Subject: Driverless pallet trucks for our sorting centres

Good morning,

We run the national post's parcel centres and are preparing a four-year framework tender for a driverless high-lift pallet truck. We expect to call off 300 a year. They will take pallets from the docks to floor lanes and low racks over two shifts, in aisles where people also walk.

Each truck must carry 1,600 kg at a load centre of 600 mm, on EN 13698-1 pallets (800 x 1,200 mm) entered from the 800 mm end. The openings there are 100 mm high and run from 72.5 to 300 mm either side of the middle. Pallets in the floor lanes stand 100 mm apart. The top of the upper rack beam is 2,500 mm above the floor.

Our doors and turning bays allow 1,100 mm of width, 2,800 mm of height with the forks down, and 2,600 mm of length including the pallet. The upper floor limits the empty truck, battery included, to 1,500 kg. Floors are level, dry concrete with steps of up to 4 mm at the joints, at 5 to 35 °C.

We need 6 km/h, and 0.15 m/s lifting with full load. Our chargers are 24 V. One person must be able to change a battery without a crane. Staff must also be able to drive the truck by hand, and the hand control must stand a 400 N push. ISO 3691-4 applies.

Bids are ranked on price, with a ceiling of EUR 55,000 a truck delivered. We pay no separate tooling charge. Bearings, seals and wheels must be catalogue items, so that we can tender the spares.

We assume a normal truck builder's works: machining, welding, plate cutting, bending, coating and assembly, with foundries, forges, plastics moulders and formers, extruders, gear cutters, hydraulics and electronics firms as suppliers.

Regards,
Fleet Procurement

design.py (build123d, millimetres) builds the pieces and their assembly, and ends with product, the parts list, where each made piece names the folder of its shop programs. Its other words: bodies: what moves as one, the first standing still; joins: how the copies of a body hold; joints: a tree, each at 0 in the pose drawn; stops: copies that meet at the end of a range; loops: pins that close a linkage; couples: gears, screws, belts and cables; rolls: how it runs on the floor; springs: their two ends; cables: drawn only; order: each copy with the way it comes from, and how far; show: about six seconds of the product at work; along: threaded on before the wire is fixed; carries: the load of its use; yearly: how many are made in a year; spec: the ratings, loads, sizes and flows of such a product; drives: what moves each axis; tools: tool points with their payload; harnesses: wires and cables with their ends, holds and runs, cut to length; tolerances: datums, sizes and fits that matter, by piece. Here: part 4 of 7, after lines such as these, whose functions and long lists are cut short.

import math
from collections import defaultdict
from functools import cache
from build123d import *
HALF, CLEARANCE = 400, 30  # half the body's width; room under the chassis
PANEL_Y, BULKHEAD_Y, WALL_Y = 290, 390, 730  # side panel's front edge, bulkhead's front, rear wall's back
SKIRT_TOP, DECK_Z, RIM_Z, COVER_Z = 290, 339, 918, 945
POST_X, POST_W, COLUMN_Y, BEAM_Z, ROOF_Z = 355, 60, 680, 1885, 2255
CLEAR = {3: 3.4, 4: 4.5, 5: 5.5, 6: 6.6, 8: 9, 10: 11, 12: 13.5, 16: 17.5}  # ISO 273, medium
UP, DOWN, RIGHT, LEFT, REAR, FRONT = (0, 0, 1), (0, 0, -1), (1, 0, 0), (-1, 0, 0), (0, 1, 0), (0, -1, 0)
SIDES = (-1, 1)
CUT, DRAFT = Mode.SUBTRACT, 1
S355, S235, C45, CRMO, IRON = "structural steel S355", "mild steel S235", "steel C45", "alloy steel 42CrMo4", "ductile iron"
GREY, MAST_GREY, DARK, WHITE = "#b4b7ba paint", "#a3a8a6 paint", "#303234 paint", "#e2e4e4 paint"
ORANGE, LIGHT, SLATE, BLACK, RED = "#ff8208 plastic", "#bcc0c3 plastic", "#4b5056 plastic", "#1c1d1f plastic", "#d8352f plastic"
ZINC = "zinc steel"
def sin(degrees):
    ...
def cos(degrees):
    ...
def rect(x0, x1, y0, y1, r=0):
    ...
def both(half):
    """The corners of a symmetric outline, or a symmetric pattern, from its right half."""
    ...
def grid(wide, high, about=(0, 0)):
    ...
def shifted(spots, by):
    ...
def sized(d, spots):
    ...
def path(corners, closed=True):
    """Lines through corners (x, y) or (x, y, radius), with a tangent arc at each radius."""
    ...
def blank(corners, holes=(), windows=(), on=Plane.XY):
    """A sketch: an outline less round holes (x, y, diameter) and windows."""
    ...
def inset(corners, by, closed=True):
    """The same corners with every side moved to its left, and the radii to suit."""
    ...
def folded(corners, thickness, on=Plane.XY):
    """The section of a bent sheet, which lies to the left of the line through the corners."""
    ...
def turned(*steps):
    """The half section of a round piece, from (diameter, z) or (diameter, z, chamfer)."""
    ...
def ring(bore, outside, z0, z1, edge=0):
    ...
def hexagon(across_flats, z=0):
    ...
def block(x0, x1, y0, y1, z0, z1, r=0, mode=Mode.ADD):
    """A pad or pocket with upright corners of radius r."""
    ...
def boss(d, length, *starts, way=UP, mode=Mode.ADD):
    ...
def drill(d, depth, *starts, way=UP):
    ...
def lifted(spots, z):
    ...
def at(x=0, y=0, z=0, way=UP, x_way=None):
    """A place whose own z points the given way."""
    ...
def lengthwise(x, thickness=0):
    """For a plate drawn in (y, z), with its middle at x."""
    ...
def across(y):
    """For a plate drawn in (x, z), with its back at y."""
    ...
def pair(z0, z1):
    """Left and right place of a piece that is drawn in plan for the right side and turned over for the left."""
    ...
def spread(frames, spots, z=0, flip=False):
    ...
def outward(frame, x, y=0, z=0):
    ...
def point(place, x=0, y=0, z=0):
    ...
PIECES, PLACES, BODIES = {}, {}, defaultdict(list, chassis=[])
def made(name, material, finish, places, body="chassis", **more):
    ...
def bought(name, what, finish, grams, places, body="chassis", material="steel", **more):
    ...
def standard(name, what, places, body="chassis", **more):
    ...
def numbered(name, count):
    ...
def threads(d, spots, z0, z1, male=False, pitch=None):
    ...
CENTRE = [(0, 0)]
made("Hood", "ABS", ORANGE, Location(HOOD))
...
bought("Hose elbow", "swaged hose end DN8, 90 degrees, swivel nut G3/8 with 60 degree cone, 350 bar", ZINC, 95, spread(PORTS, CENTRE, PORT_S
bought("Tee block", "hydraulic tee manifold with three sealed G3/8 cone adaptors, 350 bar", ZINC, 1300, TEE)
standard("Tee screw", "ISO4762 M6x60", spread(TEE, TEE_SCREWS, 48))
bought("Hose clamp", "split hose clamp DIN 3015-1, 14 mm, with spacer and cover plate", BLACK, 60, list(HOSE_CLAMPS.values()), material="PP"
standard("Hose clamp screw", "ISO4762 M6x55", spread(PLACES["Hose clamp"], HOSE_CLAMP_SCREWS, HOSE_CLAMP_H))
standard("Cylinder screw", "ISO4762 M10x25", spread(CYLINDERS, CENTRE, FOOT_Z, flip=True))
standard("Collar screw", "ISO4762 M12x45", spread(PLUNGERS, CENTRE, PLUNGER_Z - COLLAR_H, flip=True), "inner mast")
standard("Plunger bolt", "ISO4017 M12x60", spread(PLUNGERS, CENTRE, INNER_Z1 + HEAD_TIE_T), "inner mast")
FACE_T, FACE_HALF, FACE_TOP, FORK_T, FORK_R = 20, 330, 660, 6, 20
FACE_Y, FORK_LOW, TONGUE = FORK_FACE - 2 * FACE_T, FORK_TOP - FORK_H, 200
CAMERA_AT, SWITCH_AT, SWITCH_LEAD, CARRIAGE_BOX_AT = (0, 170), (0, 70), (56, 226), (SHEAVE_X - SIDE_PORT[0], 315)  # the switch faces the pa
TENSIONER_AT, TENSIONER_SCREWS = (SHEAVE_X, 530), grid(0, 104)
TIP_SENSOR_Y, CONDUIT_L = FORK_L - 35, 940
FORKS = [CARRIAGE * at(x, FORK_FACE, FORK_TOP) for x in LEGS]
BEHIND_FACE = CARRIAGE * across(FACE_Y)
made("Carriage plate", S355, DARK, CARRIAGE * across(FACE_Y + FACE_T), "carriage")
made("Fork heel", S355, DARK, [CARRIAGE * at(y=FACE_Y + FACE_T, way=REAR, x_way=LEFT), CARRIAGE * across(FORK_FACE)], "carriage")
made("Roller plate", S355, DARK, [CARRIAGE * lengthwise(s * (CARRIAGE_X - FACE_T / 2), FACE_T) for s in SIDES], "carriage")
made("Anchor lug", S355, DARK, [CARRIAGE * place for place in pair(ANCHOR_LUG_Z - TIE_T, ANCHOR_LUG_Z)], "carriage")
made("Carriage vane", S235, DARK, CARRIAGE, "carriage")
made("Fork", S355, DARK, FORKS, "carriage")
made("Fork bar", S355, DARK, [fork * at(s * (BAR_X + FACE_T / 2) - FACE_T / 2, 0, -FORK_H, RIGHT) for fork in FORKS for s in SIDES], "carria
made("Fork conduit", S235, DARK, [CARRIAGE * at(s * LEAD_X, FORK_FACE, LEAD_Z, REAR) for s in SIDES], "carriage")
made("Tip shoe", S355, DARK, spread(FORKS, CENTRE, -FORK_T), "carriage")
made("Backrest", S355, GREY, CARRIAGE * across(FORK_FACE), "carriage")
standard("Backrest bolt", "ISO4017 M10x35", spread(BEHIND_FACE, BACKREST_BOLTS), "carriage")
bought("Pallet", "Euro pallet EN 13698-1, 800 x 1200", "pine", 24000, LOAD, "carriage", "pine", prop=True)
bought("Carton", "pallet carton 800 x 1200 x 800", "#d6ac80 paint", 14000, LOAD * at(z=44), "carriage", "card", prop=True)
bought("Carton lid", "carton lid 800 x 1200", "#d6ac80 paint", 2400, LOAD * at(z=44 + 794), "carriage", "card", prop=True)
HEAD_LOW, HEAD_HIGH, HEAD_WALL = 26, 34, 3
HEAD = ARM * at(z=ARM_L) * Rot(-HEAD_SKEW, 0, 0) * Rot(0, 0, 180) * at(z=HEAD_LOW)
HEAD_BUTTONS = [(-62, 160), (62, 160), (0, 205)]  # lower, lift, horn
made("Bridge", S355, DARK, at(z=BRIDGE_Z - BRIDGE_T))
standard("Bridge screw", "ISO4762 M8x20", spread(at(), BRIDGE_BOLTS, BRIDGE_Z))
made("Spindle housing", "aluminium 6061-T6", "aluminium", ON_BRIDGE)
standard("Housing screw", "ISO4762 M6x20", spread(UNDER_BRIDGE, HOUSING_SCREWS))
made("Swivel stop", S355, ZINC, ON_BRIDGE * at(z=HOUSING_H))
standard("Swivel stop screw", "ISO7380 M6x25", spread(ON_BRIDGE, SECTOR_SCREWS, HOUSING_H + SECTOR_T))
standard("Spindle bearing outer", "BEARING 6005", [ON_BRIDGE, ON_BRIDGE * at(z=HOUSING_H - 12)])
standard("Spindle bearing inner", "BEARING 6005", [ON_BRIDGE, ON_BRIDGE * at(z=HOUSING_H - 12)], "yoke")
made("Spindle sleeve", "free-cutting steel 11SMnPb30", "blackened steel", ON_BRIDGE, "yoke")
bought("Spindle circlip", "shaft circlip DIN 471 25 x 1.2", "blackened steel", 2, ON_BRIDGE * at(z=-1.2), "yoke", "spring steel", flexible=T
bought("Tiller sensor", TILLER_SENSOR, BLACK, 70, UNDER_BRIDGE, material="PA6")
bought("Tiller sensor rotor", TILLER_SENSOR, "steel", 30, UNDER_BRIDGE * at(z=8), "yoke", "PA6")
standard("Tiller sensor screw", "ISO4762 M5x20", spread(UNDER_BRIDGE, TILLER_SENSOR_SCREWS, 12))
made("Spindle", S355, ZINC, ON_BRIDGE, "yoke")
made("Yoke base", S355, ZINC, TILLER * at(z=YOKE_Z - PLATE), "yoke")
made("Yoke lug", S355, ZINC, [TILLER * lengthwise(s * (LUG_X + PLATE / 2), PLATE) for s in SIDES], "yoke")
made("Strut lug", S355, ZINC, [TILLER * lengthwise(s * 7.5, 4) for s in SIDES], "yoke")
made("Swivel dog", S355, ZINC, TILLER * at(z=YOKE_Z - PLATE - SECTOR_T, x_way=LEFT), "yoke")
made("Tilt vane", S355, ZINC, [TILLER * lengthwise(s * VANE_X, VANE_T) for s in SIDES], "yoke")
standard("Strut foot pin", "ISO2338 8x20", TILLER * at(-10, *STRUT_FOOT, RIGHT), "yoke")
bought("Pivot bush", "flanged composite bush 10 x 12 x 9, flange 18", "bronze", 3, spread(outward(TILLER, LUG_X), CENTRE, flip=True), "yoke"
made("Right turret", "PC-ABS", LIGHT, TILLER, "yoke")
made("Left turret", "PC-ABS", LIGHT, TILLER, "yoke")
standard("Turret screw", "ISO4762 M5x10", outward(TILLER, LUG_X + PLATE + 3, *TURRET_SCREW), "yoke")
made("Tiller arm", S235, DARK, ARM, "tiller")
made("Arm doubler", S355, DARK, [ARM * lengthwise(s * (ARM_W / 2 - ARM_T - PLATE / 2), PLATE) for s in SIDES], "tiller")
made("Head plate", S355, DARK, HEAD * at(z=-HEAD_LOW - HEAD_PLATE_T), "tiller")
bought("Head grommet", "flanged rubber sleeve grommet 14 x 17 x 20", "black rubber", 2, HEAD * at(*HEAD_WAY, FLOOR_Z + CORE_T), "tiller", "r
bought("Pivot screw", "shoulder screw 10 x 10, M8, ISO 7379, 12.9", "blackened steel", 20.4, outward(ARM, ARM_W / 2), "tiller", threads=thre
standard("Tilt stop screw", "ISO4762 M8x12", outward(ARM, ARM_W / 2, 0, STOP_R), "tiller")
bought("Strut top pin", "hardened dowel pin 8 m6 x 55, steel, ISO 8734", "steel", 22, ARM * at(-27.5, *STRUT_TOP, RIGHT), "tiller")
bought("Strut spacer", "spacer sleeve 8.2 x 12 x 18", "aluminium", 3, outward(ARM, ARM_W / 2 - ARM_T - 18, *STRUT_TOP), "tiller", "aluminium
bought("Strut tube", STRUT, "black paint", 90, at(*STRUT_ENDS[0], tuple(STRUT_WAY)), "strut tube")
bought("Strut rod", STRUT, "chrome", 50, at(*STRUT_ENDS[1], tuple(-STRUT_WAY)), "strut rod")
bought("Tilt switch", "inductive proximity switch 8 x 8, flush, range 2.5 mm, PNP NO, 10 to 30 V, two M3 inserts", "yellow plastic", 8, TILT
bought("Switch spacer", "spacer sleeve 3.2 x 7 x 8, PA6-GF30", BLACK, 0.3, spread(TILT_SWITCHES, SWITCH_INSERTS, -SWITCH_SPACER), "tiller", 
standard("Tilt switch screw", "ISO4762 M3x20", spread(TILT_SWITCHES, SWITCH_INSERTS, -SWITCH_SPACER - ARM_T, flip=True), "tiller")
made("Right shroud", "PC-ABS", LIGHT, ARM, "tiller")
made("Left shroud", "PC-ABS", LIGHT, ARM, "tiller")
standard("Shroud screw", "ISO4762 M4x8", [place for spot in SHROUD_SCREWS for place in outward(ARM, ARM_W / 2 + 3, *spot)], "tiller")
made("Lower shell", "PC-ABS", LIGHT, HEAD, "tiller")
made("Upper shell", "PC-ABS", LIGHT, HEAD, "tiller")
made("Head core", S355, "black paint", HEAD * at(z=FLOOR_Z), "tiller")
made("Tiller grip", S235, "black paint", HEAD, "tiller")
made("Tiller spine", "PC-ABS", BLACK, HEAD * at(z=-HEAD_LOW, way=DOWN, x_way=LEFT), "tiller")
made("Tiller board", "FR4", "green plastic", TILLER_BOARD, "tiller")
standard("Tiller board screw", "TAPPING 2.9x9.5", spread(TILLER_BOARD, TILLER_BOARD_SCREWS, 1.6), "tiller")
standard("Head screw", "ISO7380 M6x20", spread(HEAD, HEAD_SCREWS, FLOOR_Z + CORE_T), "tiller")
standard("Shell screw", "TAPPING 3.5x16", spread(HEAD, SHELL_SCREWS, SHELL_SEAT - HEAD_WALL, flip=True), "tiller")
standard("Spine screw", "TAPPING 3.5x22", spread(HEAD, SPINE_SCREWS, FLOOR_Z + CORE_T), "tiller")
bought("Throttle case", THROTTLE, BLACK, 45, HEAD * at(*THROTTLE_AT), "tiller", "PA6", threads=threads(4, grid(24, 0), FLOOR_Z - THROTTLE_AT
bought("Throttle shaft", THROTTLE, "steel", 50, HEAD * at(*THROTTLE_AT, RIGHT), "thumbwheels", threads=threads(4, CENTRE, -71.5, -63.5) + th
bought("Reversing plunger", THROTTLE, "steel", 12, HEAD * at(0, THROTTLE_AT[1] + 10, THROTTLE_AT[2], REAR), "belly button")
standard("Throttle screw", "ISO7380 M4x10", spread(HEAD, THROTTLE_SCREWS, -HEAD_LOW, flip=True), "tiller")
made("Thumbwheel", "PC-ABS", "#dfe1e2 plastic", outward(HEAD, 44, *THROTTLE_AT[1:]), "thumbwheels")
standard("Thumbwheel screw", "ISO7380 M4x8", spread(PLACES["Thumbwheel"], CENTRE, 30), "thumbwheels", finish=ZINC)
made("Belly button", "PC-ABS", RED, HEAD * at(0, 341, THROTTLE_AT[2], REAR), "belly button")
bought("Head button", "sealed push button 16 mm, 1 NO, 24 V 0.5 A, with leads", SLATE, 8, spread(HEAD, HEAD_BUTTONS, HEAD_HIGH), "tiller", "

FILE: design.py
bought("Head button nut", "panel nut M16 x 1", BLACK, 1, spread(HEAD, HEAD_BUTTONS, HEAD_HIGH - HEAD_WALL, flip=True), "tiller", "PA6", threads=threads(16, CENTRE, 0, 4, pitch=1))

# ---------------------------------------------------------------- bumper and scanner guards
BUMPER_T, GUARD_T, GUARD_R = 6, 5, 55
BUMPER_Y = -BUMPER_PAD_T - BUMPER_T
GUARD_X0, GUARD_X1, GUARD_Y = 338, 498, -145
GUARD_LOW, GUARD_HIGH = (33, 70), (126, 194)
SCANNER_AT = ((GUARD_X0 + GUARD_X1) / 2, -65)
SCANNER_SCREWS = grid(64, 64)
UPPER_LINE = [(GUARD_X0, BUMPER_Y), (GUARD_X0, GUARD_Y, GUARD_R), (GUARD_X1, GUARD_Y, GUARD_R), (GUARD_X1, 40, GUARD_R), (HALF + GUARD_T, 215, GUARD_R), (HALF + GUARD_T, PANEL_Y - 4)]
LOWER_LINE = [(GUARD_X0, -6), *UPPER_LINE[1:3], (GUARD_X1, 20, GUARD_R), (420, 20)]


def make_bumper_plate():
    edge = both([(172, 74, 10), (196, 112), (GUARD_X0 + 10, 112), (GUARD_X0 + 10, GUARD_HIGH[1]), (GUARD_X0 - 2, GUARD_HIGH[1]), (GUARD_X0 - 12, 204), (236, 208, 30), (200, 240, 20), (200, 286, 6)])
    with BuildPart() as plate:
        extrude(blank(edge, sized(CLEAR[10], BUMPER_BOLTS)), BUMPER_T)
    return plate.part


def make_upper_guard():
    with BuildPart() as guard:
        extrude(folded(UPPER_LINE, GUARD_T), GUARD_HIGH[1] - GUARD_HIGH[0])
        drill(CLEAR[8], GUARD_T, (HALF, STRAP_BOLT[0], STRAP_BOLT[1] - GUARD_HIGH[0]), way=RIGHT)
    return guard.part


def make_lower_guard():
    with BuildPart() as guard:
        extrude(folded(LOWER_LINE, GUARD_T), GUARD_LOW[1] - GUARD_LOW[0])
    return guard.part


def make_guard_roof():
    with BuildPart() as roof:
        extrude(blank([(GUARD_X0, 2), *UPPER_LINE[1:4], (HALF + 16, 194), (HALF + 3, 194), (HALF + 3, 50, 40)], sized(CLEAR[5], shifted(SCANNER_SCREWS, SCANNER_AT))), GUARD_T)
    return roof.part


def make_guard_floor():
    with BuildPart() as floor:
        extrude(blank([(GUARD_X0, 2), *LOWER_LINE[1:4], (372, 20)], [(*SCANNER_AT, 124)]), GUARD_T)
    return floor.part


def make_guard_strut():  # in the scanner's blind sector
    with BuildPart() as strut:
        extrude(blank(rect(-24, 24, GUARD_LOW[0], GUARD_HIGH[1])), 10)
    return strut.part


def make_safety_scanner():
    """Hangs head down from its four threads."""
    with BuildPart() as scanner:
        block(-50, 50, -50, 50, -72, 0, 26)
        revolve(turned((0, -72), (96, -72), (76, -122), (80, -122), (80, -132, 3), (0, -132)))
        drill(5, 10, *SCANNER_SCREWS, way=DOWN)
    return scanner.part


SCANNERS = [at(s * SCANNER_AT[0], SCANNER_AT[1], GUARD_HIGH[1]) for s in SIDES]
made("Bumper plate", S355, DARK, across(-BUMPER_PAD_T))
made("Upper guard", S355, DARK, pair(*GUARD_HIGH))
made("Lower guard", S355, DARK, pair(*GUARD_LOW))
made("Guard roof", S355, DARK, pair(GUARD_HIGH[1], GUARD_HIGH[1] + GUARD_T))
made("Guard floor", S355, DARK, pair(GUARD_LOW[0] - GUARD_T, GUARD_LOW[0]))
made("Guard strut", S355, DARK, [at(s * 378, 0, way=FRONT) for s in SIDES])
bought("Safety scanner", "safety laser scanner 270 degrees, 24 V 6 W, M12", BLACK, 1200, SCANNERS, material="aluminium", threads=threads(5, SCANNER_SCREWS, 0, -10))
standard("Scanner screw", "ISO7380 M5x12", spread(SCANNERS, SCANNER_SCREWS, GUARD_T), finish="blackened steel")
standard("Bumper bolt", "ISO4017 M10x25", spread(across(BUMPER_Y), BUMPER_BOLTS))
standard("Strap bolt", "ISO4017 M8x16", outward(at(), HALF + GUARD_T, *STRAP_BOLT))

# ---------------------------------------------------------------- overhead frame
POST_D, POST_T, POST_TOP, BEAM_T, COLUMN_T, COLUMN_Z = 50, 4, 2040, 5, 2, WALL_TOP + 5
BEAM_WAY_X, BEAM_WAY_Y = 80, COLUMN_Y + 24  # the crossbeam's notch for the cables
COLUMN_SCREWS, STRUT_BOLTS, MESH_SCREWS = (980, 1400, 1800), (1925, 2005), (1015, 1755)
STATION_Z, LAMP_Z, SCREEN_AT, SPOT_AT = 1230, 1735, (-226, 1358), (286, 1990)
SCREEN_ARM_SCREWS, SCREEN_ARM_T, SCREEN_WAY_Z = (1395, 1440), 6, 1490
FRONT_SCREWS = [z + s * half for z, half in ((STATION_Z, 106), (LAMP_Z, 122)) for s in SIDES]
ROOF_RAIL_D, ROOF_Y, LASER_Y, LASER_POST_H = 25, 610, 420, 118
COMPUTER_Y, CONVERTER_AT, BACK_WAY = 330, (0, 62), rect(-80, 80, 120, 190, 20)
LASER_SCREWS, RADIO_AT = grid(92, 60), (0, 2030)


def square_tube(wide, deep, wall):
    return blank(rect(-wide / 2, wide / 2, -deep / 2, deep / 2, 1.5 * wall), windows=[inset(rect(-wide / 2, wide / 2, -deep / 2, deep / 2, 1.5 * wall), wall)])


def make_post():
    with BuildPart() as post:
        extrude(square_tube(POST_W, POST_D, POST_T), POST_TOP - FOOT_Z)
        drill(CLEAR[12], POST_D, *[(0, -POST_D / 2, z - FOOT_Z) for x, z in POST_BOLTS[:2]], way=REAR)
        drill(20, POST_T, *[(0, POST_D / 2, z - FOOT_Z) for x, z in POST_BOLTS[:2]], way=FRONT)
        drill(CLEAR[10], POST_T, *[(0, -POST_D / 2, z - FOOT_Z) for z in STRUT_BOLTS], way=REAR)
        drill(4, POST_W, *[(-POST_W / 2, 12 - POST_D / 2, z - FOOT_Z) for z in COLUMN_SCREWS], way=RIGHT)
    return post.part


def make_nut_bar():
    with BuildPart() as bar:
        extrude(blank(rect(-16, 16, STRUT_BOLTS[0] - 20, STRUT_BOLTS[1] + 20), [(0, z, 10) for z in STRUT_BOLTS]), 12)
    return bar.part


def make_post_plug():
    with BuildPart() as plug:
        block(-POST_W / 2, POST_W / 2, -POST_D / 2, POST_D / 2, 0, 3, 6)
        extrude(square_tube(POST_W - 2 * POST_T, POST_D - 2 * POST_T, 2), -12)
    return plug.part


def make_plug(hole, head, length):
    with BuildPart() as plug:
        revolve(turned((0, 0), (hole - 3, 0), (hole - 3, -length), (hole + 0.06, -length, 0.6), (hole + 0.06, 0), (head, 0), (head, 2, 0.8), (0, 2)))
    return plug.part


def make_crossbeam():
    edge, inner = POST_X + POST_W / 2, POST_X - POST_W / 2 - COLUMN_T - 1
    with BuildPart() as beam:
        extrude(folded([(WALL_Y - 8, 0), (COLUMN_Y, 0, 2 * BEAM_T), (COLUMN_Y, -60)], BEAM_T, Plane.YZ), inner, both=True)
        for s in SIDES:
            block(s * inner, s * edge, COLUMN_Y + 13, WALL_Y, -BEAM_T, 0)
        block(-BEAM_WAY_X, BEAM_WAY_X, BEAM_WAY_Y, WALL_Y, -BEAM_T, 0, 6, CUT)
        drill(5, BEAM_T, *grid(36, 0, (SPOT_AT[0], 710)), way=DOWN)
        block(SPOT_AT[0] - 10, SPOT_AT[0] + 10, 702, WALL_Y + 10, -BEAM_T, 0, 8, mode=CUT)  # the spot lamp's plug
    return beam.part


def make_edge_trim():
    with BuildPart() as trim:
        block(-BEAM_WAY_X, BEAM_WAY_X, BEAM_WAY_Y, WALL_Y, -BEAM_T, 0, 6)
        for z in (-BEAM_T - 1.5, 0):
            block(-BEAM_WAY_X - 6, BEAM_WAY_X + 6, BEAM_WAY_Y - 6, WALL_Y + 6, z, z + 1.5, 12)
        block(1.5 - BEAM_WAY_X, BEAM_WAY_X - 1.5, BEAM_WAY_Y + 1.5, WALL_Y, -10, 10, 4.5, CUT)
        block(-100, 100, WALL_Y - 11.5, WALL_Y + 10, -10, 10, mode=CUT)
    return trim.part


def column(inward, holes):
    """The front cover of a post, in which the cables rise."""
    half, deep = POST_W / 2 + COLUMN_T, WALL_Y + 20 - COLUMN_Y
    extrude(folded([(-half, deep), (-half, 0, 2 * COLUMN_T), (half, 0, 2 * COLUMN_T), (half, deep)], COLUMN_T, Plane.XY.offset(COLUMN_Z)), BEAM_Z - BEAM_T - 1 - COLUMN_Z)
    drill(CLEAR[4], 2 * half, *[(-half, deep - 8, z) for z in COLUMN_SCREWS], way=RIGHT)
    for z, d in [(STATION_Z, 24), (LAMP_Z, 24), *[(z, CLEAR[4]) for z in FRONT_SCREWS], *holes]:
        drill(d, COLUMN_T, (0, 0, z), way=REAR)
    drill(CLEAR[4], POST_W, *[(0, 22, z) for z in MESH_SCREWS], way=inward)
    block(0, POST_W * inward[0], 14, deep, BEAM_Z - 50, BEAM_Z, mode=CUT)  # cable way
    block(-27.5, 27.5, 0, COLUMN_T, COLUMN_Z, LID_PIVOT[1] + 12, mode=CUT)  # passes the lid's lug


def make_right_column():
    with BuildPart() as cover:
        column(LEFT, [])
    return cover.part


def make_left_column():
    with BuildPart() as cover:
        column(RIGHT, [(SCREEN_WAY_Z, 24), *[(z, CLEAR[4]) for z in SCREEN_ARM_SCREWS]])
    return cover.part


def make_nut_plate():  # gives the columns' thin sheet its threads
    with BuildPart() as plate:
        extrude(blank(rect(-26, 26, -10, 10, 2), [(0, 0, 4)]), 5)
    return plate.part


def nut_plates(side, *more):
    x, wall = side * POST_X, side * (POST_X - POST_W / 2)
    return [*[at(x, COLUMN_Y + COLUMN_T, z, REAR) for z in (*FRONT_SCREWS, *more)], *[at(wall, COLUMN_Y + 22, z, (side, 0, 0), UP) for z in MESH_SCREWS]]


def make_console_back():
    holes = sized(CLEAR[5], SERVICE_SCREWS) + sized(5, grid(186, 90, (0, COMPUTER_Y)) + grid(136, 0, CONVERTER_AT))
    with BuildPart() as back:
        extrude(blank(both([(238, 1, 10), (238, 140, 120), (140, 494, 20)]), holes, [BACK_WAY, rect(-30, 30, 455, 480, 10)]), BACK_T)
    return back.part


def make_console_gusset():
    low, high = (point(CONSOLE, 0, s, -BACK_T)[1:] for s in (55, 300))
    with BuildPart() as gusset:
        extrude(blank([low, (COLUMN_Y + 10, BEAM_Z), (WALL_Y - 11, BEAM_Z), (WALL_Y - 11, high[1]), high]), BACK_T)
    return gusset.part


def make_head_panel():
    with BuildPart() as panel:
        extrude(blank(both([(236, BEAM_Z), (236, 2010, 20), (170, 2100, 20)]), sized(4, grid(116, 0, RADIO_AT)), [rect(-70, 70, BEAM_Z - 10, BEAM_Z + 70, 10)]), 4)
    return panel.part


def make_roof_strut():
    with BuildPart() as strut:
        extrude(square_tube(POST_W, 40, 3), ROOF_Z - BEAM_Z - BEAM_T)
        drill(CLEAR[10], 40, *[(0, -20, z - BEAM_Z) for z in STRUT_BOLTS], way=REAR)
        drill(18, 3, *[(0, -20, z - BEAM_Z) for z in STRUT_BOLTS], way=REAR)
    return strut.part


def make_strut_cap():
    with BuildPart() as cap:
        extrude(blank(rect(0.5 - POST_W / 2, POST_W / 2 - 0.5, -19.5, 19.5, 4)), BEAM_T)
    return cap.part


ROOF_LINE = [(-372, 790), (-372, ROOF_Y, 60), (372, ROOF_Y, 60), (372, 790)]


def make_roof_rail():
    with BuildPart() as rail:
        with BuildSketch(Plane(ROOF_LINE[0], z_dir=FRONT, x_dir=RIGHT)):
            Circle(ROOF_RAIL_D / 2)
            Circle(ROOF_RAIL_D / 2 - 2.5, mode=CUT)
        sweep(path=path(ROOF_LINE, closed=False))
    return rail.part


def make_roof_plate():
    with BuildPart() as plate:
        extrude(blank(both([(125, 345, 30), (150, ROOF_Y + 20, 10)]), [(0, LASER_Y + 10, 40)]), 6)
    return plate.part


def make_laser_post():
    with BuildPart() as post:
        revolve(ring(84, 90, 0, LASER_POST_H))
    return post.part


def make_laser_plate():
    with BuildPart() as plate:
        extrude(blank(rect(-56, 56, -52, 52, 16), [(0, 10, 40), *sized(CLEAR[5], LASER_SCREWS)]), 6)
    return plate.part


def make_navigation_laser():
    with BuildPart() as laser:
        block(-54, 54, -54, 54, 0, 62, 20)
        chamfer(laser.edges().group_by(Axis.Z)[-1], 5)
        drill(5, 10, *LASER_SCREWS)
    return laser.part


def make_laser_head():
    with BuildPart() as head:
        revolve(turned((0, 0), (88, 0), (74, 52), (78, 52), (78, 64, 4), (0, 64)))
    return head.part


MESH_Y, MESH_HALF, MESH_Z0, MESH_Z1, MESH_ROWS = 690, POST_X - POST_W / 2 - COLUMN_T - 3, 929, 1822, 64
FINE_WIRE, STOUT_WIRE, MESH_PITCH = 2, 5, 14  # slots of 12, 108 in front of the moving mast: ISO 13857, table 4
MESH_LEVELS = [MESH_Z0 + 5 + MESH_PITCH * k for k in range(MESH_ROWS)]
UPRIGHT_Y = MESH_Y - (FINE_WIRE + STOUT_WIRE) / 2 + 0.02
MESH_BARS = [(MESH_Y + (STOUT_WIRE - FINE_WIRE) / 2, MESH_LEVELS[k] + MESH_PITCH / 2) for k in (10, 29, 62)]

def make_mesh_edge():
    over_tie = LOWER_TIE_Z + TIE_T + 12
    outline = [(MESH_Y - 6, MESH_Z0, 2), (MESH_Y + 6, MESH_Z0, 2), (MESH_Y + 6, over_tie, 2), (MESH_Y + 22, over_tie, 2), (MESH_Y + 22, MESH_Z1, 2), (MESH_Y - 6, MESH_Z1, 2)]
    with BuildPart() as edge:
        extrude(blank(outline, [*[(COLUMN_Y + 22, z, CLEAR[4]) for z in MESH_SCREWS], *[(MESH_Y, z, FINE_WIRE + 0.1) for z in MESH_LEVELS], *sized(STOUT_WIRE + 0.2, MESH_BARS)]), 3)
    return edge.part


def make_cross_wire():
    with BuildPart() as wire:
        Cylinder(FINE_WIRE / 2, 2 * MESH_HALF + 5)
    return wire.part


def make_mesh_bar():
    with BuildPart() as bar:
        Cylinder(STOUT_WIRE / 2, 2 * MESH_HALF + 5)
    return bar.part


def make_upright_wire():
    with BuildPart() as wire:
        Cylinder(STOUT_WIRE / 2, MESH_Z1 - MESH_Z0)
    return wire.part


def make_signal_lamp():
    with BuildPart() as lamp:
        block(-14, 14, -113, 113, 0, 18, 12)
        fillet(lamp.edges().group_by(Axis.Z)[-1], 8)
        block(-9, 9, -130, 130, 0, 4, 6)
        drill(CLEAR[4], 4, *grid(0, 244))
    return lamp.part


def make_button_station():
    with BuildPart() as station:
        block(-24, 24, -98, 98, 0, 22, 8)
        block(-12, 12, -114, 114, 0, 4, 6)
        boss(29, 6, (0, -66, 22), (0, -12, 22), (0, 30, 22), (0, 72, 22))
        drill(CLEAR[4], 4, *grid(0, 212))
    return station.part


def make_mushroom(d):
    with BuildPart() as head:
        revolve(blank([(0, 0), (9, 0), (9, 7), (d / 2, 7, 2), (d / 2, 24, 10), (0, 24)], on=Plane.XZ))
    return head.part


def make_screen():
    with BuildPart() as screen:
        block(-76, 76, -72, 72, 0, 32, 10)
        block(-66, 66, -60, 60, 30, 32, 2, CUT)
        drill(4, 8, *grid(75, 75))  # VESA 75
    return screen.part


def make_screen_glass():
    with BuildPart() as glass:
        block(-66, 66, -60, 60, 30, 32, 2)
    return glass.part


def make_screen_arm():
    x, z = SCREEN_AT
    edge = [(-POST_X - 14, z + 24, 6), (x - 50, z + 24, 6), (x - 50, z - 50, 6), (x + 50, z - 50, 6), (x + 50, z + 50, 6), (x - 60, z + 50), (-POST_X + 20, z + 94, 6), (-POST_X - 14, z + 94, 6)]
    with BuildPart() as arm:
        extrude(blank(edge, sized(CLEAR[4], grid(75, 75, SCREEN_AT) + [(-POST_X, height) for height in SCREEN_ARM_SCREWS])), SCREEN_ARM_T)
    return arm.part


def make_spot_lamp():
    """Stands on its foot and looks at the floor ahead."""
    with BuildPart() as lamp:
        block(-27, 27, -24, 10, 0, 4, 4)
        block(-14, 14, -24, -18, 0, 110)
        with BuildPart(mode=Mode.PRIVATE) as can:
            revolve(turned((0, -6), (84, -6, 14), (106, 40), (106, 60, 3), (64, 60), (64, 54), (0, 54)))
        add(SPOT_AIM * can.part)
        drill(CLEAR[5], 4, *grid(36, 0))
    return lamp.part


SPOT_AIM = at(0, -28, SPOT_AT[1] + 14 - BEAM_Z, (0, -cos(18), -sin(18)))
SPOT = at(SPOT_AT[0], 710, BEAM_Z)
ON_COLUMN = across(COLUMN_Y)
STATIONS, LAMPS = (spread(ON_COLUMN, [(s * POST_X, z) for s in SIDES]) for z in (STATION_Z, LAMP_Z))
STATION, LASER = "button station: emergency stop 40 mm 2 NC, start, reset and mode buttons 1 NO each, 24 V", "navigation laser scanner 360 degrees, 24 V 10 W, Ethernet"
SCREEN, SPOT_LAMP = "touch screen 7 inch, VESA 75, 24 V 8 W", "blue LED warning spot 24 V 6 W, with foot"
ON_LASER_PLATE = at(0, LASER_Y, ROOF_Z + LASER_POST_H + 6)
made("Post", S235, DARK, [at(s * POST_X, WALL_Y + POST_D / 2, FOOT_Z) for s in SIDES])
made("Crossbeam", S235, DARK, at(z=BEAM_Z))
bought("Edge trim", "self-adhesive U edge trim for 5 mm plate, EPDM", "black rubber", 8, at(z=BEAM_Z), material="rubber EPDM")
made("Console back", S235, DARK, CONSOLE * at(z=-BACK_T))
made("Console gusset", S235, DARK, [lengthwise(s * 160, BACK_T) for s in SIDES])
made("Head panel", S235, DARK, across(WALL_Y - 7))
made("Nut bar", S235, DARK, [at(s * POST_X, WALL_Y + POST_T + 12, way=FRONT) for s in SIDES])
bought("Post plug", "ribbed tube plug 60 x 50", BLACK, 13, [at(s * POST_X, WALL_Y + POST_D / 2, POST_TOP) for s in SIDES], material="LDPE")
standard("Post screw", "ISO4762 M12x16", spread(across(WALL_Y + POST_T), POST_BOLTS, flip=True))
made("Left column", S235, DARK, at(-POST_X, COLUMN_Y))
made("Right column", S235, DARK, at(POST_X, COLUMN_Y))
made("Nut plate", S235, DARK, nut_plates(-1, *SCREEN_ARM_SCREWS) + nut_plates(1))
standard("Column screw", "ISO7380 M4x8", [place for z in COLUMN_SCREWS for place in outward(at(), POST_X + POST_W / 2 + COLUMN_T, WALL_Y + 12, z)])
made("Roof strut", S235, WHITE, [at(s * POST_X, WALL_Y - 20, BEAM_Z) for s in SIDES])
made("Strut cap", S235, WHITE, [at(s * POST_X, WALL_Y - 20, ROOF_Z - BEAM_T) for s in SIDES])
made("Roof rail", S235, WHITE, at(z=ROOF_Z + ROOF_RAIL_D / 2))
made("Roof plate", S235, WHITE, at(z=ROOF_Z - 6))
made("Laser post", S235, WHITE, at(0, LASER_Y, ROOF_Z))
made("Laser plate", S235, WHITE, ON_LASER_PLATE * at(z=-6))
standard("Roof bolt", "ISO4762 M10x20", [at(s * POST_X, WALL_Y - 3, z, FRONT) for s in SIDES for z in STRUT_BOLTS])
bought("Strut plug", "ribbed hole plug 18", "white plastic", 1, spread(PLACES["Roof bolt"], CENTRE, 37), material="LDPE")
bought("Rail plug", "ribbed tube plug 25", "white plastic", 1.7, [at(x, y, ROOF_Z + ROOF_RAIL_D / 2, REAR) for x, y in ROOF_LINE[::3]], material="LDPE")
bought("Navigation laser", LASER, "#2f7d72 paint", 600, ON_LASER_PLATE, material="aluminium", threads=threads(5, LASER_SCREWS, 0, 10))
bought("Laser head", LASER, BLACK, 200, ON_LASER_PLATE * at(z=62), material="PC")
standard("Laser screw", "ISO4762 M5x12", spread(ON_LASER_PLATE, LASER_SCREWS, -6, flip=True))
made("Mesh edge", S235, DARK, [lengthwise(s * (MESH_HALF + 1.5), 3) for s in SIDES])
made("Cross wire", S235, DARK, [at(0, MESH_Y, z, RIGHT) for z in MESH_LEVELS])
made("Mesh bar", S235, DARK, [at(0, y, z, RIGHT) for y, z in MESH_BARS])
made("Upright wire", S235, DARK, [at(79 * (k - 3.5), UPRIGHT_Y, (MESH_Z0 + MESH_Z1) / 2) for k in range(8)])
standard("Mesh screw", "ISO7380 M4x10", [at(s * MESH_HALF, COLUMN_Y + 22, z, (-s, 0, 0)) for s in SIDES for z in MESH_SCREWS])
bought("Signal lamp", "amber LED signal strip 24 V 3 W, with socket", "#ffb070 plastic", 110, LAMPS, material="PC")
standard("Lamp screw", "ISO7380 M4x12", spread(LAMPS, grid(0, 244), 4))
bought("Button station", STATION, BLACK, 260, STATIONS, material="PA6")
bought("Stop mushroom", STATION, RED, 14, spread(STATIONS, [(0, -66)], 28), material="PA6")
bought("Start button", STATION, "#4fd6a0 plastic", 3, spread(STATIONS, [(0, -12)], 28), material="PC")
bought("Mode button", STATION, "white plastic", 3, spread(STATIONS, [(0, 30), (0, 72)], 28), material="PC")
standard("Station screw", "ISO7380 M4x12", spread(STATIONS, grid(0, 212), 4))
bought("Column grommet", "rubber grommet for a 24 mm hole, 2 mm wall", "black rubber", 3, ON_COLUMN * at(-POST_X, SCREEN_WAY_Z, -COLUMN_T), material="rubber")
made("Screen arm", S235, DARK, ON_COLUMN)
bought("Screen", SCREEN, LIGHT, 750, ON_COLUMN * at(*SCREEN_AT, SCREEN_ARM_T), material="aluminium", threads=threads(4, grid(75, 75), 0, 8))
bought("Screen glass", SCREEN, "#cfe0f5 plastic", 80, ON_COLUMN * at(*SCREEN_AT, SCREEN_ARM_T), material="PC")
standard("Screen screw", "ISO7380 M4x12", spread(ON_COLUMN, grid(75, 75, SCREEN_AT), flip=True))
standard("Screen arm screw", "ISO7380 M4x12", spread(ON_COLUMN, [(-POST_X, z) for z in SCREEN_ARM_SCREWS], SCREEN_ARM_T))
bought("Spot lamp", SPOT_LAMP, "black paint", 520, SPOT, material="aluminium")
bought("Spot lens", SPOT_LAMP, "#3a55c8 plastic", 20, SPOT * SPOT_AIM * at(z=54), material="PC")
standard("Spot screw", "ISO4762 M5x10", spread(SPOT, grid(36, 0), 4))

# ---------------------------------------------------------------- battery, pump unit and controls
CELLS_HALF, LIFTING_HOLE, BATTERY_LUG = 360, (BATTERY_Y, BATTERY_TOP - 110), (RETAINER_X, BATTERY_Y0 + 26)
BATTERY_POLES = [(280, 580), (-24, 580)]  # plus, minus
LATCH_D, LATCH_IN, LATCH_LIFT, LATCH_H, LATCH_SCREWS = 14, 15, 20, 32, grid(44, 0)  # the pin, how deep it stands in the battery, its travel; the case
LATCH_PAD, LATCH_SWITCH_H, LATCH_SWITCH_SCREWS = (24, 34), 12, grid(0, 16, (20, 0))  # the lever's pad lies over the switch's face
PANEL_T, STUD_H = 6, 62  # all power terminals lie STUD_H in front of the plate
PANEL = across(BULKHEAD_Y - PANEL_T)
CONTROLLER_AT, STEER_BOX_AT, FUSE_AT, BOARD_AT = (-45, 790), (-250, 805), (140, 720), (50, 480)
CONTACTORS_AT = [(140, 630), (60, 630)]
CONTROLLER_STUDS = {"U": (-85, -48), "V": (-55, -48), "W": (-25, -48), "B+": (80, -48), "B-": (80, -10), "P+": (20, 48), "P-": (60, 22)}
BUS = ["NODES", "GND", "CANH", "CANL"]
LINK = ["SAFETY", "GND", "CANH", "CANL", "GND", "SAFE"]  # the live and the switched rail lie at opposite corners of the plug
TILLER_CORES = ["V+", *BUS[1:], "TEST1", "BELLY1", "TEST2", "BELLY2", "TILT1", "TILT2"]
THROTTLE_CORES = ["+5V", "GND", "THROTTLE", *TILLER_CORES[4:8]]
COILS = {"K1": 0.5, "BRAKE": 1.1, "VALVE": 0.8, "HORN": 0.8}  # amps
BOARD_SCREWS = [(x, y) for x in (-95, 0, 95) for y in (-50, 50)]


def make_battery():
    """Twelve cells in a steel tray, with a slotted lug for the latch and a grip pocket in each end."""
    grip = shifted(both([(45, -56), (70, -16)]), (BATTERY_Y, BATTERY_TOP))
    with BuildPart() as battery:
        block(-BATTERY_HALF, BATTERY_HALF, BATTERY_Y0, BATTERY_Y1, BATTERY_Z, BATTERY_TOP, 6)
        chamfer(battery.edges().group_by(Axis.Z)[0], 4)
        block(-CELLS_HALF, CELLS_HALF, BATTERY_Y0 + 44, BATTERY_Y1 - 6, BATTERY_TOP - 40, BATTERY_TOP, mode=CUT)
        with BuildSketch(Plane.XY.offset(BATTERY_TOP)), Locations(BATTERY_LUG):
            SlotCenterToCenter(2 * BATTERY_PLAY, LATCH_D + 2, rotation=90)
        extrude(amount=-20, mode=CUT)
        for s in SIDES:
            drill(22, 20, (s * BATTERY_HALF, *LIFTING_HOLE), way=(-s, 0, 0))
            extrude(blank(sized(8, grip), on=Plane.YZ.offset(s * BATTERY_HALF)), -s * 28, mode=CUT)
            block(s * (BATTERY_HALF - 5), s * (BATTERY_HALF - 28), BATTERY_Y - 55, BATTERY_Y + 55, BATTERY_TOP - 20, BATTERY_TOP, 4, CUT)
    return battery.part

def make_battery_cells():
    cells = [(x, y) for x in range(-295, 296, 118) for y in (508, 614)]
    with BuildPart() as tops:
        block(-CELLS_HALF, CELLS_HALF, BATTERY_Y0 + 44, BATTERY_Y1 - 6, -40, -24)
        with Locations(*lifted(cells, -20)):
            Box(114, 102, 8)
        boss(30, 12, *lifted(cells, -16))
        with Locations(*[(x, y, -12) for x in range(-236, 237, 118) for y in (478, 644)]):
            Box(70, 18, 8)  # cell links
        boss(22, 28, *lifted(BATTERY_POLES, -16))
    return tops.part


def make_battery_roller_axle():
    with BuildPart() as axle:
        boss(12, BED_L + 40, (0, -BED_L / 2 - 20, 0), way=REAR)
        for s in SIDES:
            for z in (BED_AXLE / 2, -BED_AXLE):
                block(-6, 6, s * (BED_L / 2 + 2), s * BED_L, z, z + BED_AXLE / 2, mode=CUT)
        drill(CLEAR[5], BED_AXLE, *lifted(BED_SCREWS, -BED_AXLE / 2))
    return axle.part


def make_battery_guide():
    with BuildPart() as guide:
        extrude(blank(rect(0.5 - INSIDE, INSIDE - 0.5, SILL_Z, BATTERY_Z + 25)), BATTERY_PLAY)
    return guide.part


def make_battery_stop():
    """Shuts the left window; the battery rolls in from the right until it meets it."""
    with BuildPart() as stop:
        extrude(blank(rect(BATTERY_Y0 - BATTERY_PLAY, BATTERY_Y1 + BATTERY_PLAY - 0.3, BATTERY_Z, BATTERY_TOP, 3), [(*LIFTING_HOLE, 22)]), 5)
    return stop.part


def make_battery_retainer():
    """Stays on the bulkhead; the battery rolls under it, and the latch's pin bears in its hole."""
    pin = (0, BATTERY_LUG[1] - BAY_Y0)
    with BuildPart() as retainer:
        extrude(folded([(0, 62), (0, 0, 2.5 * RETAINER_T), (88, 0)], RETAINER_T, Plane.YZ), 55, both=True)
        drill(CLEAR[10], RETAINER_T, *[(x - RETAINER_X, 0, z - RETAINER_Z) for x, z in RETAINER_BOLTS], way=REAR)
        drill(LATCH_D + 0.5, RETAINER_T, pin)
        drill(6, RETAINER_T, *shifted(LATCH_SCREWS, pin))
        drill(4, RETAINER_T, *shifted(shifted(LATCH_SWITCH_SCREWS, LATCH_PAD), pin))
    return retainer.part


def make_latch_case():
    """Its spring, and the cam on which the turned lever rests while the battery is changed, lie inside."""
    with BuildPart() as latch:
        extrude(blank(rect(-30, 30, -12, 12, 8), sized(CLEAR[6], LATCH_SCREWS)), 5)
        boss(22, LATCH_H, (0, 0, 0))
        drill(LATCH_D + 0.1, LATCH_H, (0, 0))
    return latch.part


def make_latch_pin():
    tip, reach = BATTERY_TOP - LATCH_IN - RETAINER_Z - RETAINER_T, math.hypot(*LATCH_PAD)
    with BuildPart() as pin:
        revolve(turned((0, tip), (LATCH_D, tip, 2), (LATCH_D, LATCH_H), (0, LATCH_H)))
        block(-10, reach + 9, -9, 9, LATCH_H, LATCH_H + 8, 8)
        boss(14, LATCH_H - LATCH_SWITCH_H - 2, (reach, 0, LATCH_H), way=DOWN)
    return pin.part


def make_latch_switch():
    """Sees the lever's pad only while the pin is right down."""
    with BuildPart() as switch:
        extrude(blank(rect(-9, 31, -13, 13, 2), sized(CLEAR[4], LATCH_SWITCH_SCREWS)), LATCH_SWITCH_H)
    return switch.part


def make_battery_socket():
    x, y = SOCKET_W / 2, SOCKET_H / 2
    with BuildPart() as socket:
        extrude(blank(rect(-56, 56, -22, 22, 5), sized(CLEAR[6], SOCKET_SCREWS)), 5)
        block(-x, x, -y, y, -SOCKET_L, 12, 3)
        block(3 - x, x - 3, 3 - y, y - 3, -SOCKET_L, 30 - SOCKET_L, 1, CUT)
        block(-10, 10, 2.5 - y, y - 2.5, 4.8 - SOCKET_L, 9.2 - SOCKET_L, mode=CUT)
    return socket.part


def make_battery_plug():
    """Drawn from the socket's mouth."""
    x, y = SOCKET_W / 2, SOCKET_H / 2
    with BuildPart() as plug:
        block(-x, x, -y, y, 0, SOCKET_L, 3)
        block(3 - x, x - 3, 3 - y, y - 3, -30, 0, 1)
        block(-9.8, 9.8, 2.6 - y, y - 2.6, -9, -5)
    return plug.part


def make_pump_block():
    """Valve block with the gear pump, check, relief and lowering valve, and the mounting flange."""
    with BuildPart() as valves:
        block(-65, 65, -65, 90, 0, 60, 4)
        extrude(blank(rect(-100, 100, -101, 91, 12), sized(MOUNT_NECK, PUMP_FEET), on=Plane.XZ.offset(-95)), 6)
        boss(36, 52, (-20, -65, 30), way=FRONT)
        boss(22, 26, (35, -65, 30), way=FRONT)
        boss(24, 14, (-65, -10, 30), way=LEFT)
        block(-46, -30, -106, -86, 20, 40, 2)  # the lowering valve's socket
        boss(20, 14, (-65, -45, 30), way=LEFT)  # load-pressure sensor
        drill(8, 30, (-79, -10, 30), way=RIGHT)
        drill(CLEAR[6], 60, *PUMP_TIES)
    return valves.part


PUMP_STUDS, PUMP_TIES = [(-78, 47, 275), (-78, 47, 235)], grid(108, 108)
MOUNT_NECK, MOUNT_SLEEVE, MOUNT_L, REBOUND_T = 18, 12, 34, 8


def make_pump_motor():
    with BuildPart() as motor:
        revolve(turned((0, 60), (120, 60), (120, 76), (128, 76), (128, 250), (122, 250), (122, 290, 8), (0, 290)))
        block(-63, 63, -63, 63, 60, 70, 8)
        drill(CLEAR[6], 10, *lifted(PUMP_TIES, 60))
        block(-92, -20, 47, 62, 220, 288, 2)
        boss(8, 14, *PUMP_STUDS, way=FRONT)
    return motor.part


def make_oil_tank():
    with BuildPart() as tank:
        block(-72, 72, -115, 80, -205, 0, 24)
        fillet(tank.edges().group_by(Axis.Z)[0], 12)
        boss(34, 16, (42, -92, 0))
        drill(6, 14, *PUMP_TIES, way=DOWN)
    return tank.part


def make_rubber_mount():
    """Bolted through its steel sleeve. The flange lies captive on the neck, between cushion and rebound ring, so that no rubber is ever pulled; both are drawn squeezed."""
    neck = MOUNT_L - REBOUND_T
    with BuildPart() as mount:
        revolve(turned((8.4, 0), (28, 0), (28, 20), (MOUNT_NECK, 20), (MOUNT_NECK, neck), (MOUNT_SLEEVE, neck), (MOUNT_SLEEVE, MOUNT_L), (8.4, MOUNT_L)))
    return mount.part


def make_controller_plate():
    holes = sized(CLEAR[8], PANEL_BOLTS) + sized(12, RETAINER_BOLTS) + sized(3, shifted(BOARD_SCREWS, BOARD_AT))
    holes += sized(5, grid(216, 100, CONTROLLER_AT) + grid(126, 70, STEER_BOX_AT) + grid(50, 0, FUSE_AT) + [spot for c in CONTACTORS_AT for spot in grid(62, 0, c)])
    with BuildPart() as plate:
        extrude(blank([(-376, 400, 6), (184, 400, 6), (184, 795, 6), (76, 795), (76, 818), (69, 824), (69, 872, 4), (-322, 872, 4), (-322, 745, 6), (-376, 745, 6)], holes), PANEL_T)
    return plate.part


def case(wide, high, deep, feet):
    """A housing on a foot flange 5 thick, with holes for M5."""
    reach = [max(max(abs(foot[k]) for foot in feet) + 6, size / 2) for k, size in enumerate((wide, high))]
    block(-wide / 2, wide / 2, -high / 2, high / 2, 0, deep, 5)
    extrude(blank(rect(-reach[0], reach[0], -reach[1], reach[1], 5), sized(CLEAR[5], feet)), 5)


def studs(spots, deep):
    boss(20, STUD_H - deep, *lifted(spots, deep))
    boss(8, 16, *lifted(spots, STUD_H))


def make_main_controller():
    with BuildPart() as controller:
        case(200, 140, 52, grid(216, 100))
        studs(CONTROLLER_STUDS.values(), 52)
        block(-88, -22, 8, 52, 52, 58, 3)
    return controller.part


def make_steering_controller():
    with BuildPart() as controller:
        case(110, 100, 42, grid(126, 70))
    return controller.part


def make_contactor():
    with BuildPart() as contactor:
        case(52, 96, 54, grid(62, 0))
        studs(grid(0, 50, (0, 10)), 54)
    return contactor.part


def make_main_fuse():
    with BuildPart() as fuse:
        case(34, 76, 50, grid(50, 0))
        studs(grid(0, 50), 50)
        block(-9, 9, -16, 16, 50, 60)
    return fuse.part


def bus_bar(length):
    return blank(rect(-12, length + 12, -12.5, 12.5, 4), sized(CLEAR[8], [(0, 0), (length, 0)]))


def make_fuse_bar():
    with BuildPart() as bar:
        extrude(bus_bar(FUSE_AT[1] - 25 - CONTACTORS_AT[0][1] - 35), 3)
    return bar.part


def make_contactor_bar():
    with BuildPart() as bar:
        extrude(bus_bar(CONTACTORS_AT[0][0] - CONTACTORS_AT[1][0]), 3)
    return bar.part


FEED = Vector(CONTROLLER_AT) + Vector(CONTROLLER_STUDS["B+"]) - Vector(CONTACTORS_AT[1]) - Vector(0, 35)


def make_feed_bar():
    with BuildPart() as bar:
        extrude(bus_bar(FEED.length), 3)
    return bar.part


def make_interface_board():
    with BuildPart() as board:
        extrude(blank(rect(-100, 100, -55, 55), sized(3.2, BOARD_SCREWS)), 1.6)
    return board.part


def make_standoff():
    with BuildPart() as standoff:
        extrude(hexagon(5.5), 10)
        boss(3, 5, (0, 0, 0), way=DOWN)
        drill(3, 7, (0, 0, 10), way=DOWN)
    return standoff.part


SAFETY_PORTS = [(x, y) for y in (-20, 20) for x in (-64, -32, 0, 32, 64)]
COMPUTER_PORTS = [(x, -60, z) for z in (18, 44) for x in (-56, -28, 0, 28, 56)]


def make_safety_controller():
    with BuildPart() as controller:
        case(170, 84, 52, grid(186, 60))
        boss(16, 4, *lifted(SAFETY_PORTS, 52))
    return controller.part


def make_horn():
    with BuildPart() as horn:
        case(30, 30, 12, grid(76, 0))
        revolve(turned((0, 10), (62, 10, 4), (62, 34, 3), (24, 34), (16, 28), (0, 28)))
    return horn.part


def make_computer():
    with BuildPart() as computer:
        case(170, 120, 60, grid(186, 90))
        with Locations((0, 0, 65)), GridLocations(14, 0, 11, 1):
            Box(4, 110, 10)
    return computer.part


def make_converter():
    with BuildPart() as converter:
        case(120, 50, 32, grid(136, 0))
    return converter.part


def make_radio():
    with BuildPart() as radio:
        block(-50, 50, -32, 32, 0, 30, 5)
        extrude(blank(rect(-64, 64, -12, 12, 4), sized(CLEAR[4], grid(116, 0))), 4)
        boss(10, 110, (30, 32, 15), way=REAR)
    return radio.part


def make_height_encoder():
    with BuildPart() as encoder:
        case(80, 56, 80, grid(96, 0))
        boss(12, 14, (0, 0, 80))
    return encoder.part


def make_wire_stud():
    with BuildPart() as stud:
        extrude(hexagon(13), 6)
        boss(5, 14, (0, 0, 0))
        boss(8, 12, (0, 0, 0), way=DOWN)
    return stud.part


def make_junction_box():
    with BuildPart() as box:
        case(84, 36, 26, grid(0, 52))
        drill(12, 10, TOP_PORT, way=DOWN)
        drill(12, 10, SIDE_PORT, way=FRONT)
    return box.part


def make_lift_cable_plug():
    """IEC 61076-2-101, M12 x 1."""
    with BuildPart() as plug:
        revolve(turned((0, -9), (12, -9, 0.5), (12, 0), (15, 0), (15, 26), (9, PLUG_L), (0, PLUG_L)))
    return plug.part


def make_pallet_camera():
    with BuildPart() as camera:
        case(114, 40, 34, grid(130, 0))
        boss(16, 6, (-32, 0, 0), (0, 0, 0), (32, 0, 0), way=DOWN)
    return camera.part


def make_pallet_switch():
    """Lies between the fork heels, 4 behind their faces."""
    with BuildPart() as switch:
        case(28, 40, 14, grid(44, 0))
        boss(18, 2, (0, 0, 14))
    return switch.part


def make_mast_switch():
    """Its face stands 12 from its vane."""
    with BuildPart() as switch:
        case(40, 40, RAIL_Y0 - WALL_Y - 12, MAST_SWITCH_SCREWS)
    return switch.part


def make_tip_sensor():
    with BuildPart() as sensor:
        block(-10, 10, -20, 20, -20, 0, 3)
        drill(CLEAR[4], 20, *grid(0, 24), way=DOWN)
    return sensor.part


def make_rear_scanner():
    """Hangs head down; y = 0 is its plane."""
    with BuildPart() as scanner:
        block(-30, 30, 17, 75, 4, 60, 4)
        extrude(blank(rect(-45, 45, 45, 75, 5), sized(CLEAR[5], REAR_SCANNER_SCREWS)), 5)
        boss(50, 34, (0, 17, 33), way=FRONT)
    return scanner.part


def make_display():
    with BuildPart() as display:
        extrude(blank([(-45, 0), (45, 0), (45, 38, 8), (-45, 18, 8)], on=Plane.YZ), 58, both=True)
        boss(50, 14, (0, 0, 0), way=DOWN)
        with Locations(Plane((0, 0, 28), x_dir=RIGHT, z_dir=(0, -20, 90))):
            with Locations((-22, 0)):
                Box(54, 50, 2, mode=CUT)
            with Locations((31, 0)), GridLocations(14, 14, 3, 4):
                Box(10, 10, 3)
    return display.part


def make_key_switch():
    with BuildPart() as switch:
        revolve(turned((0, -40), (22, -40), (22, 0), (38, 0), (34, 14, 2), (0, 14)))
        extrude(blank(rect(-14, 14, 12, 38, 7), on=Plane.XZ), 3, both=True)
    return switch.part


def make_stop_switch():
    with BuildPart() as switch:
        revolve(turned((0, -44), (22, -44), (22, 0), (40, 0), (36, 22, 2), (0, 22)))
    return switch.part


def fastened(name, places, feet, body="chassis", length=12):
    standard(f"{name} screw", f"ISO4762 M5x{length}", spread(places, feet, 5), body)


BATTERY, STOP = "traction battery 24 V 270 Ah, lead-acid, steel tray 788 x 265 x 590, with leads", "emergency stop button 22 mm, 80 mm palm head, 2 NC"
PUMP_UNIT = "hydraulic power pack 24 V 3.2 kW, gear pump 4 cm3, relief 180 bar, check and proportional lowering valve, load-pressure sensor, tank 5 l"
PUMP, CONTROLLER, STEER_BOX, FUSE = at(*PUMP_AT), PANEL * at(*CONTROLLER_AT), PANEL * at(*STEER_BOX_AT), PANEL * at(*FUSE_AT)
CONTACTORS, BOARD, SOCKET = spread(PANEL, CONTACTORS_AT), PANEL * at(*BOARD_AT, 10), across(BULKHEAD_Y) * at(*SOCKET_AT)
SAFETY, HORN, COMPUTER, CONVERTER = at(*SAFETY_AT, DECK_Z), at(*HORN_AT, DECK_Z), CONSOLE * at(0, COMPUTER_Y), CONSOLE * at(*CONVERTER_AT)
RADIO, REAR_SCANNER = across(WALL_Y - 11) * at(*RADIO_AT), at(0, WALL_Y, REAR_SCANNER_Z, REAR, LEFT)
MAST_SWITCH, TENSIONER = at(MAST_SWITCH_AT[0], WALL_Y, MAST_SWITCH_AT[1], REAR, LEFT), BEHIND_FACE * at(*TENSIONER_AT)
ENCODER, TIE_BOX, CARRIAGE_BOX = at(*ENCODER_AT, UPPER_TIE_TOP), at(*TIE_BOX_AT, UPPER_TIE_TOP), BEHIND_FACE * at(*CARRIAGE_BOX_AT)
BOX_PORTS = [at(*TOP_PORT), at(*SIDE_PORT, REAR)]
CAMERA, PALLET_SWITCH, TIP_SENSORS = BEHIND_FACE * at(*CAMERA_AT), CARRIAGE * at(SWITCH_AT[0], FACE_Y + FACE_T, SWITCH_AT[1], REAR, LEFT), spread(FORKS, [(0, TIP_SENSOR_Y)], -FORK_T)
BED_ROLLER, BED = "steel conveyor roller 32 x 200 on ball bearings, axle 12 with flats, 160 kg", spread(at(), BED_ROLLERS, SILL_Z + BED_AXLE / 2)
made("Battery guide", S355, GREY, [across(y) for y in (BATTERY_Y0 - BATTERY_PLAY, BATTERY_Y1 + 2 * BATTERY_PLAY)])
made("Battery stop", S355, GREY, at(-BATTERY_HALF - 5, way=RIGHT))
bought("Battery roller axle", BED_ROLLER, ZINC, 200, BED)
bought("Battery roller", BED_ROLLER, ZINC, 480, [place * at(y=-BED_L / 2, way=REAR) for place in BED], numbered("battery roller", len(BED)))
standard("Battery roller screw", "ISO4762 M5x16", spread(BED, BED_SCREWS, BED_AXLE / 2))
bought("Battery", BATTERY, "#a9acb0 paint", 240000, at())
bought("Battery cells", BATTERY, BLACK, 10000, at(z=BATTERY_TOP), material="PP")
made("Battery retainer", S235, ZINC, at(RETAINER_X, BAY_Y0, RETAINER_Z))
standard("Retainer washer", "ISO7089 M10", spread(across(BAY_Y0 + RETAINER_T), RETAINER_BOLTS, flip=True))

standard("Retainer bolt", "ISO4017 M10x20", spread(PLACES["Retainer washer"], CENTRE, 2))
LATCH, ON_RETAINER = "cam-action spring latch with flange and rest position, hardened pin 14, travel 20, 30 N", at(*BATTERY_LUG, RETAINER_Z + RETAINER_T)
LATCH_SWITCH = ON_RETAINER * at(*LATCH_PAD)
bought("Latch case", LATCH, ZINC, 100, ON_RETAINER)
bought("Latch pin", LATCH, ZINC, 150, ON_RETAINER * at(x_way=(*LATCH_PAD, 0)), "battery latch")
standard("Latch screw", "ISO4762 M6x12", spread(ON_RETAINER, LATCH_SCREWS, 5))
bought("Latch switch", "fail-safe inductive switch, flat 40 x 26 x 12, range 4 mm, two OSSD outputs, 24 V 0.5 W, M8", "yellow plastic", 25, LATCH_SWITCH, material="PBT")
standard("Latch switch screw", "ISO4762 M4x20", spread(LATCH_SWITCH, LATCH_SWITCH_SCREWS, LATCH_SWITCH_H))
bought("Battery socket", "battery socket SB350 with flange, 350 A, 70 mm2", RED, 330, SOCKET, material="PC")
bought("Battery plug", "battery plug SB350 with detent contacts, 350 A, 70 mm2", RED, 290, SOCKET * at(z=-SOCKET_L, way=DOWN), material="PC")
standard("Battery socket screw", "ISO4762 M6x12", spread(SOCKET, SOCKET_SCREWS, 5))
bought("Pump block", PUMP_UNIT, "aluminium", 5500, PUMP, material="aluminium")
bought("Pump motor", PUMP_UNIT, "black paint", 13000, PUMP, threads=[{"male": True, "d": 8, "pitch": 1.25, "from": [x, y, z], "to": [x, y - 14, z]} for x, y, z in PUMP_STUDS])
bought("Oil tank", PUMP_UNIT, "#e9e6ee plastic", 5000, PUMP, material="HDPE", threads=threads(6, PUMP_TIES, 0, -14))
standard("Pump tie screw", "ISO4762 M6x80", spread(PUMP, PUMP_TIES, 70))  # into a steel flange that is drawn as one with the tank
MOUNT, MOUNTS = "captive two-piece rubber-metal mount 28 x 34 on a steel sleeve, for M8, 300 N", spread(across(BULKHEAD_Y), PUMP_MOUNTS)
bought("Rubber mount", MOUNT, "black rubber", 30, MOUNTS)
bought("Rebound ring", MOUNT, "black rubber", 4, spread(MOUNTS, CENTRE, MOUNT_L - REBOUND_T), material="rubber NBR")
bought("Pump washer", "large washer ISO 7093 8.4 x 24 x 2", ZINC, 6, spread(MOUNTS, CENTRE, MOUNT_L))
standard("Pump screw", "ISO4762 M8x45", spread(MOUNTS, CENTRE, MOUNT_L + 2))
bought("Bulkhead grommet", "rubber grommet for a 40 mm hole, 10 mm wall", "black rubber", 9, spread(across(BAY_Y0), COLUMN_WAYS + LOW_WAYS), material="rubber")
bought("Deck grommet", "rubber grommet for a 40 mm hole, 12 mm wall", "black rubber", 10, spread(at(), DECK_WAYS, DECK_Z - DECK_T), material="rubber")
bought("Skirt grommet", "rubber grommet for a 26 mm hole, 8 mm wall", "black rubber", 5, outward(at(), INSIDE, *SCANNER_ENTRY), material="rubber")
bought("Latch grommet", "rubber grommet for a 26 mm hole, 10 mm wall", "black rubber", 5, across(BAY_Y0) * at(*LATCH_WAY), material="rubber")
bought("Wall grommet", "rubber grommet for a 40 mm hole, 12 mm wall", "black rubber", 10, spread(across(WALL_Y), WALL_WAYS, WALL_T, flip=True), material="rubber")
bought("Hose grommet", "oval rubber grommet for a 40 x 49 slot, 12 mm wall", "black rubber", 12, across(WALL_Y), material="rubber NBR")
made("Controller plate", "aluminium 5052-H32", "aluminium", across(BULKHEAD_Y))
standard("Plate screw", "ISO4762 M8x16", spread(PANEL, PANEL_BOLTS))
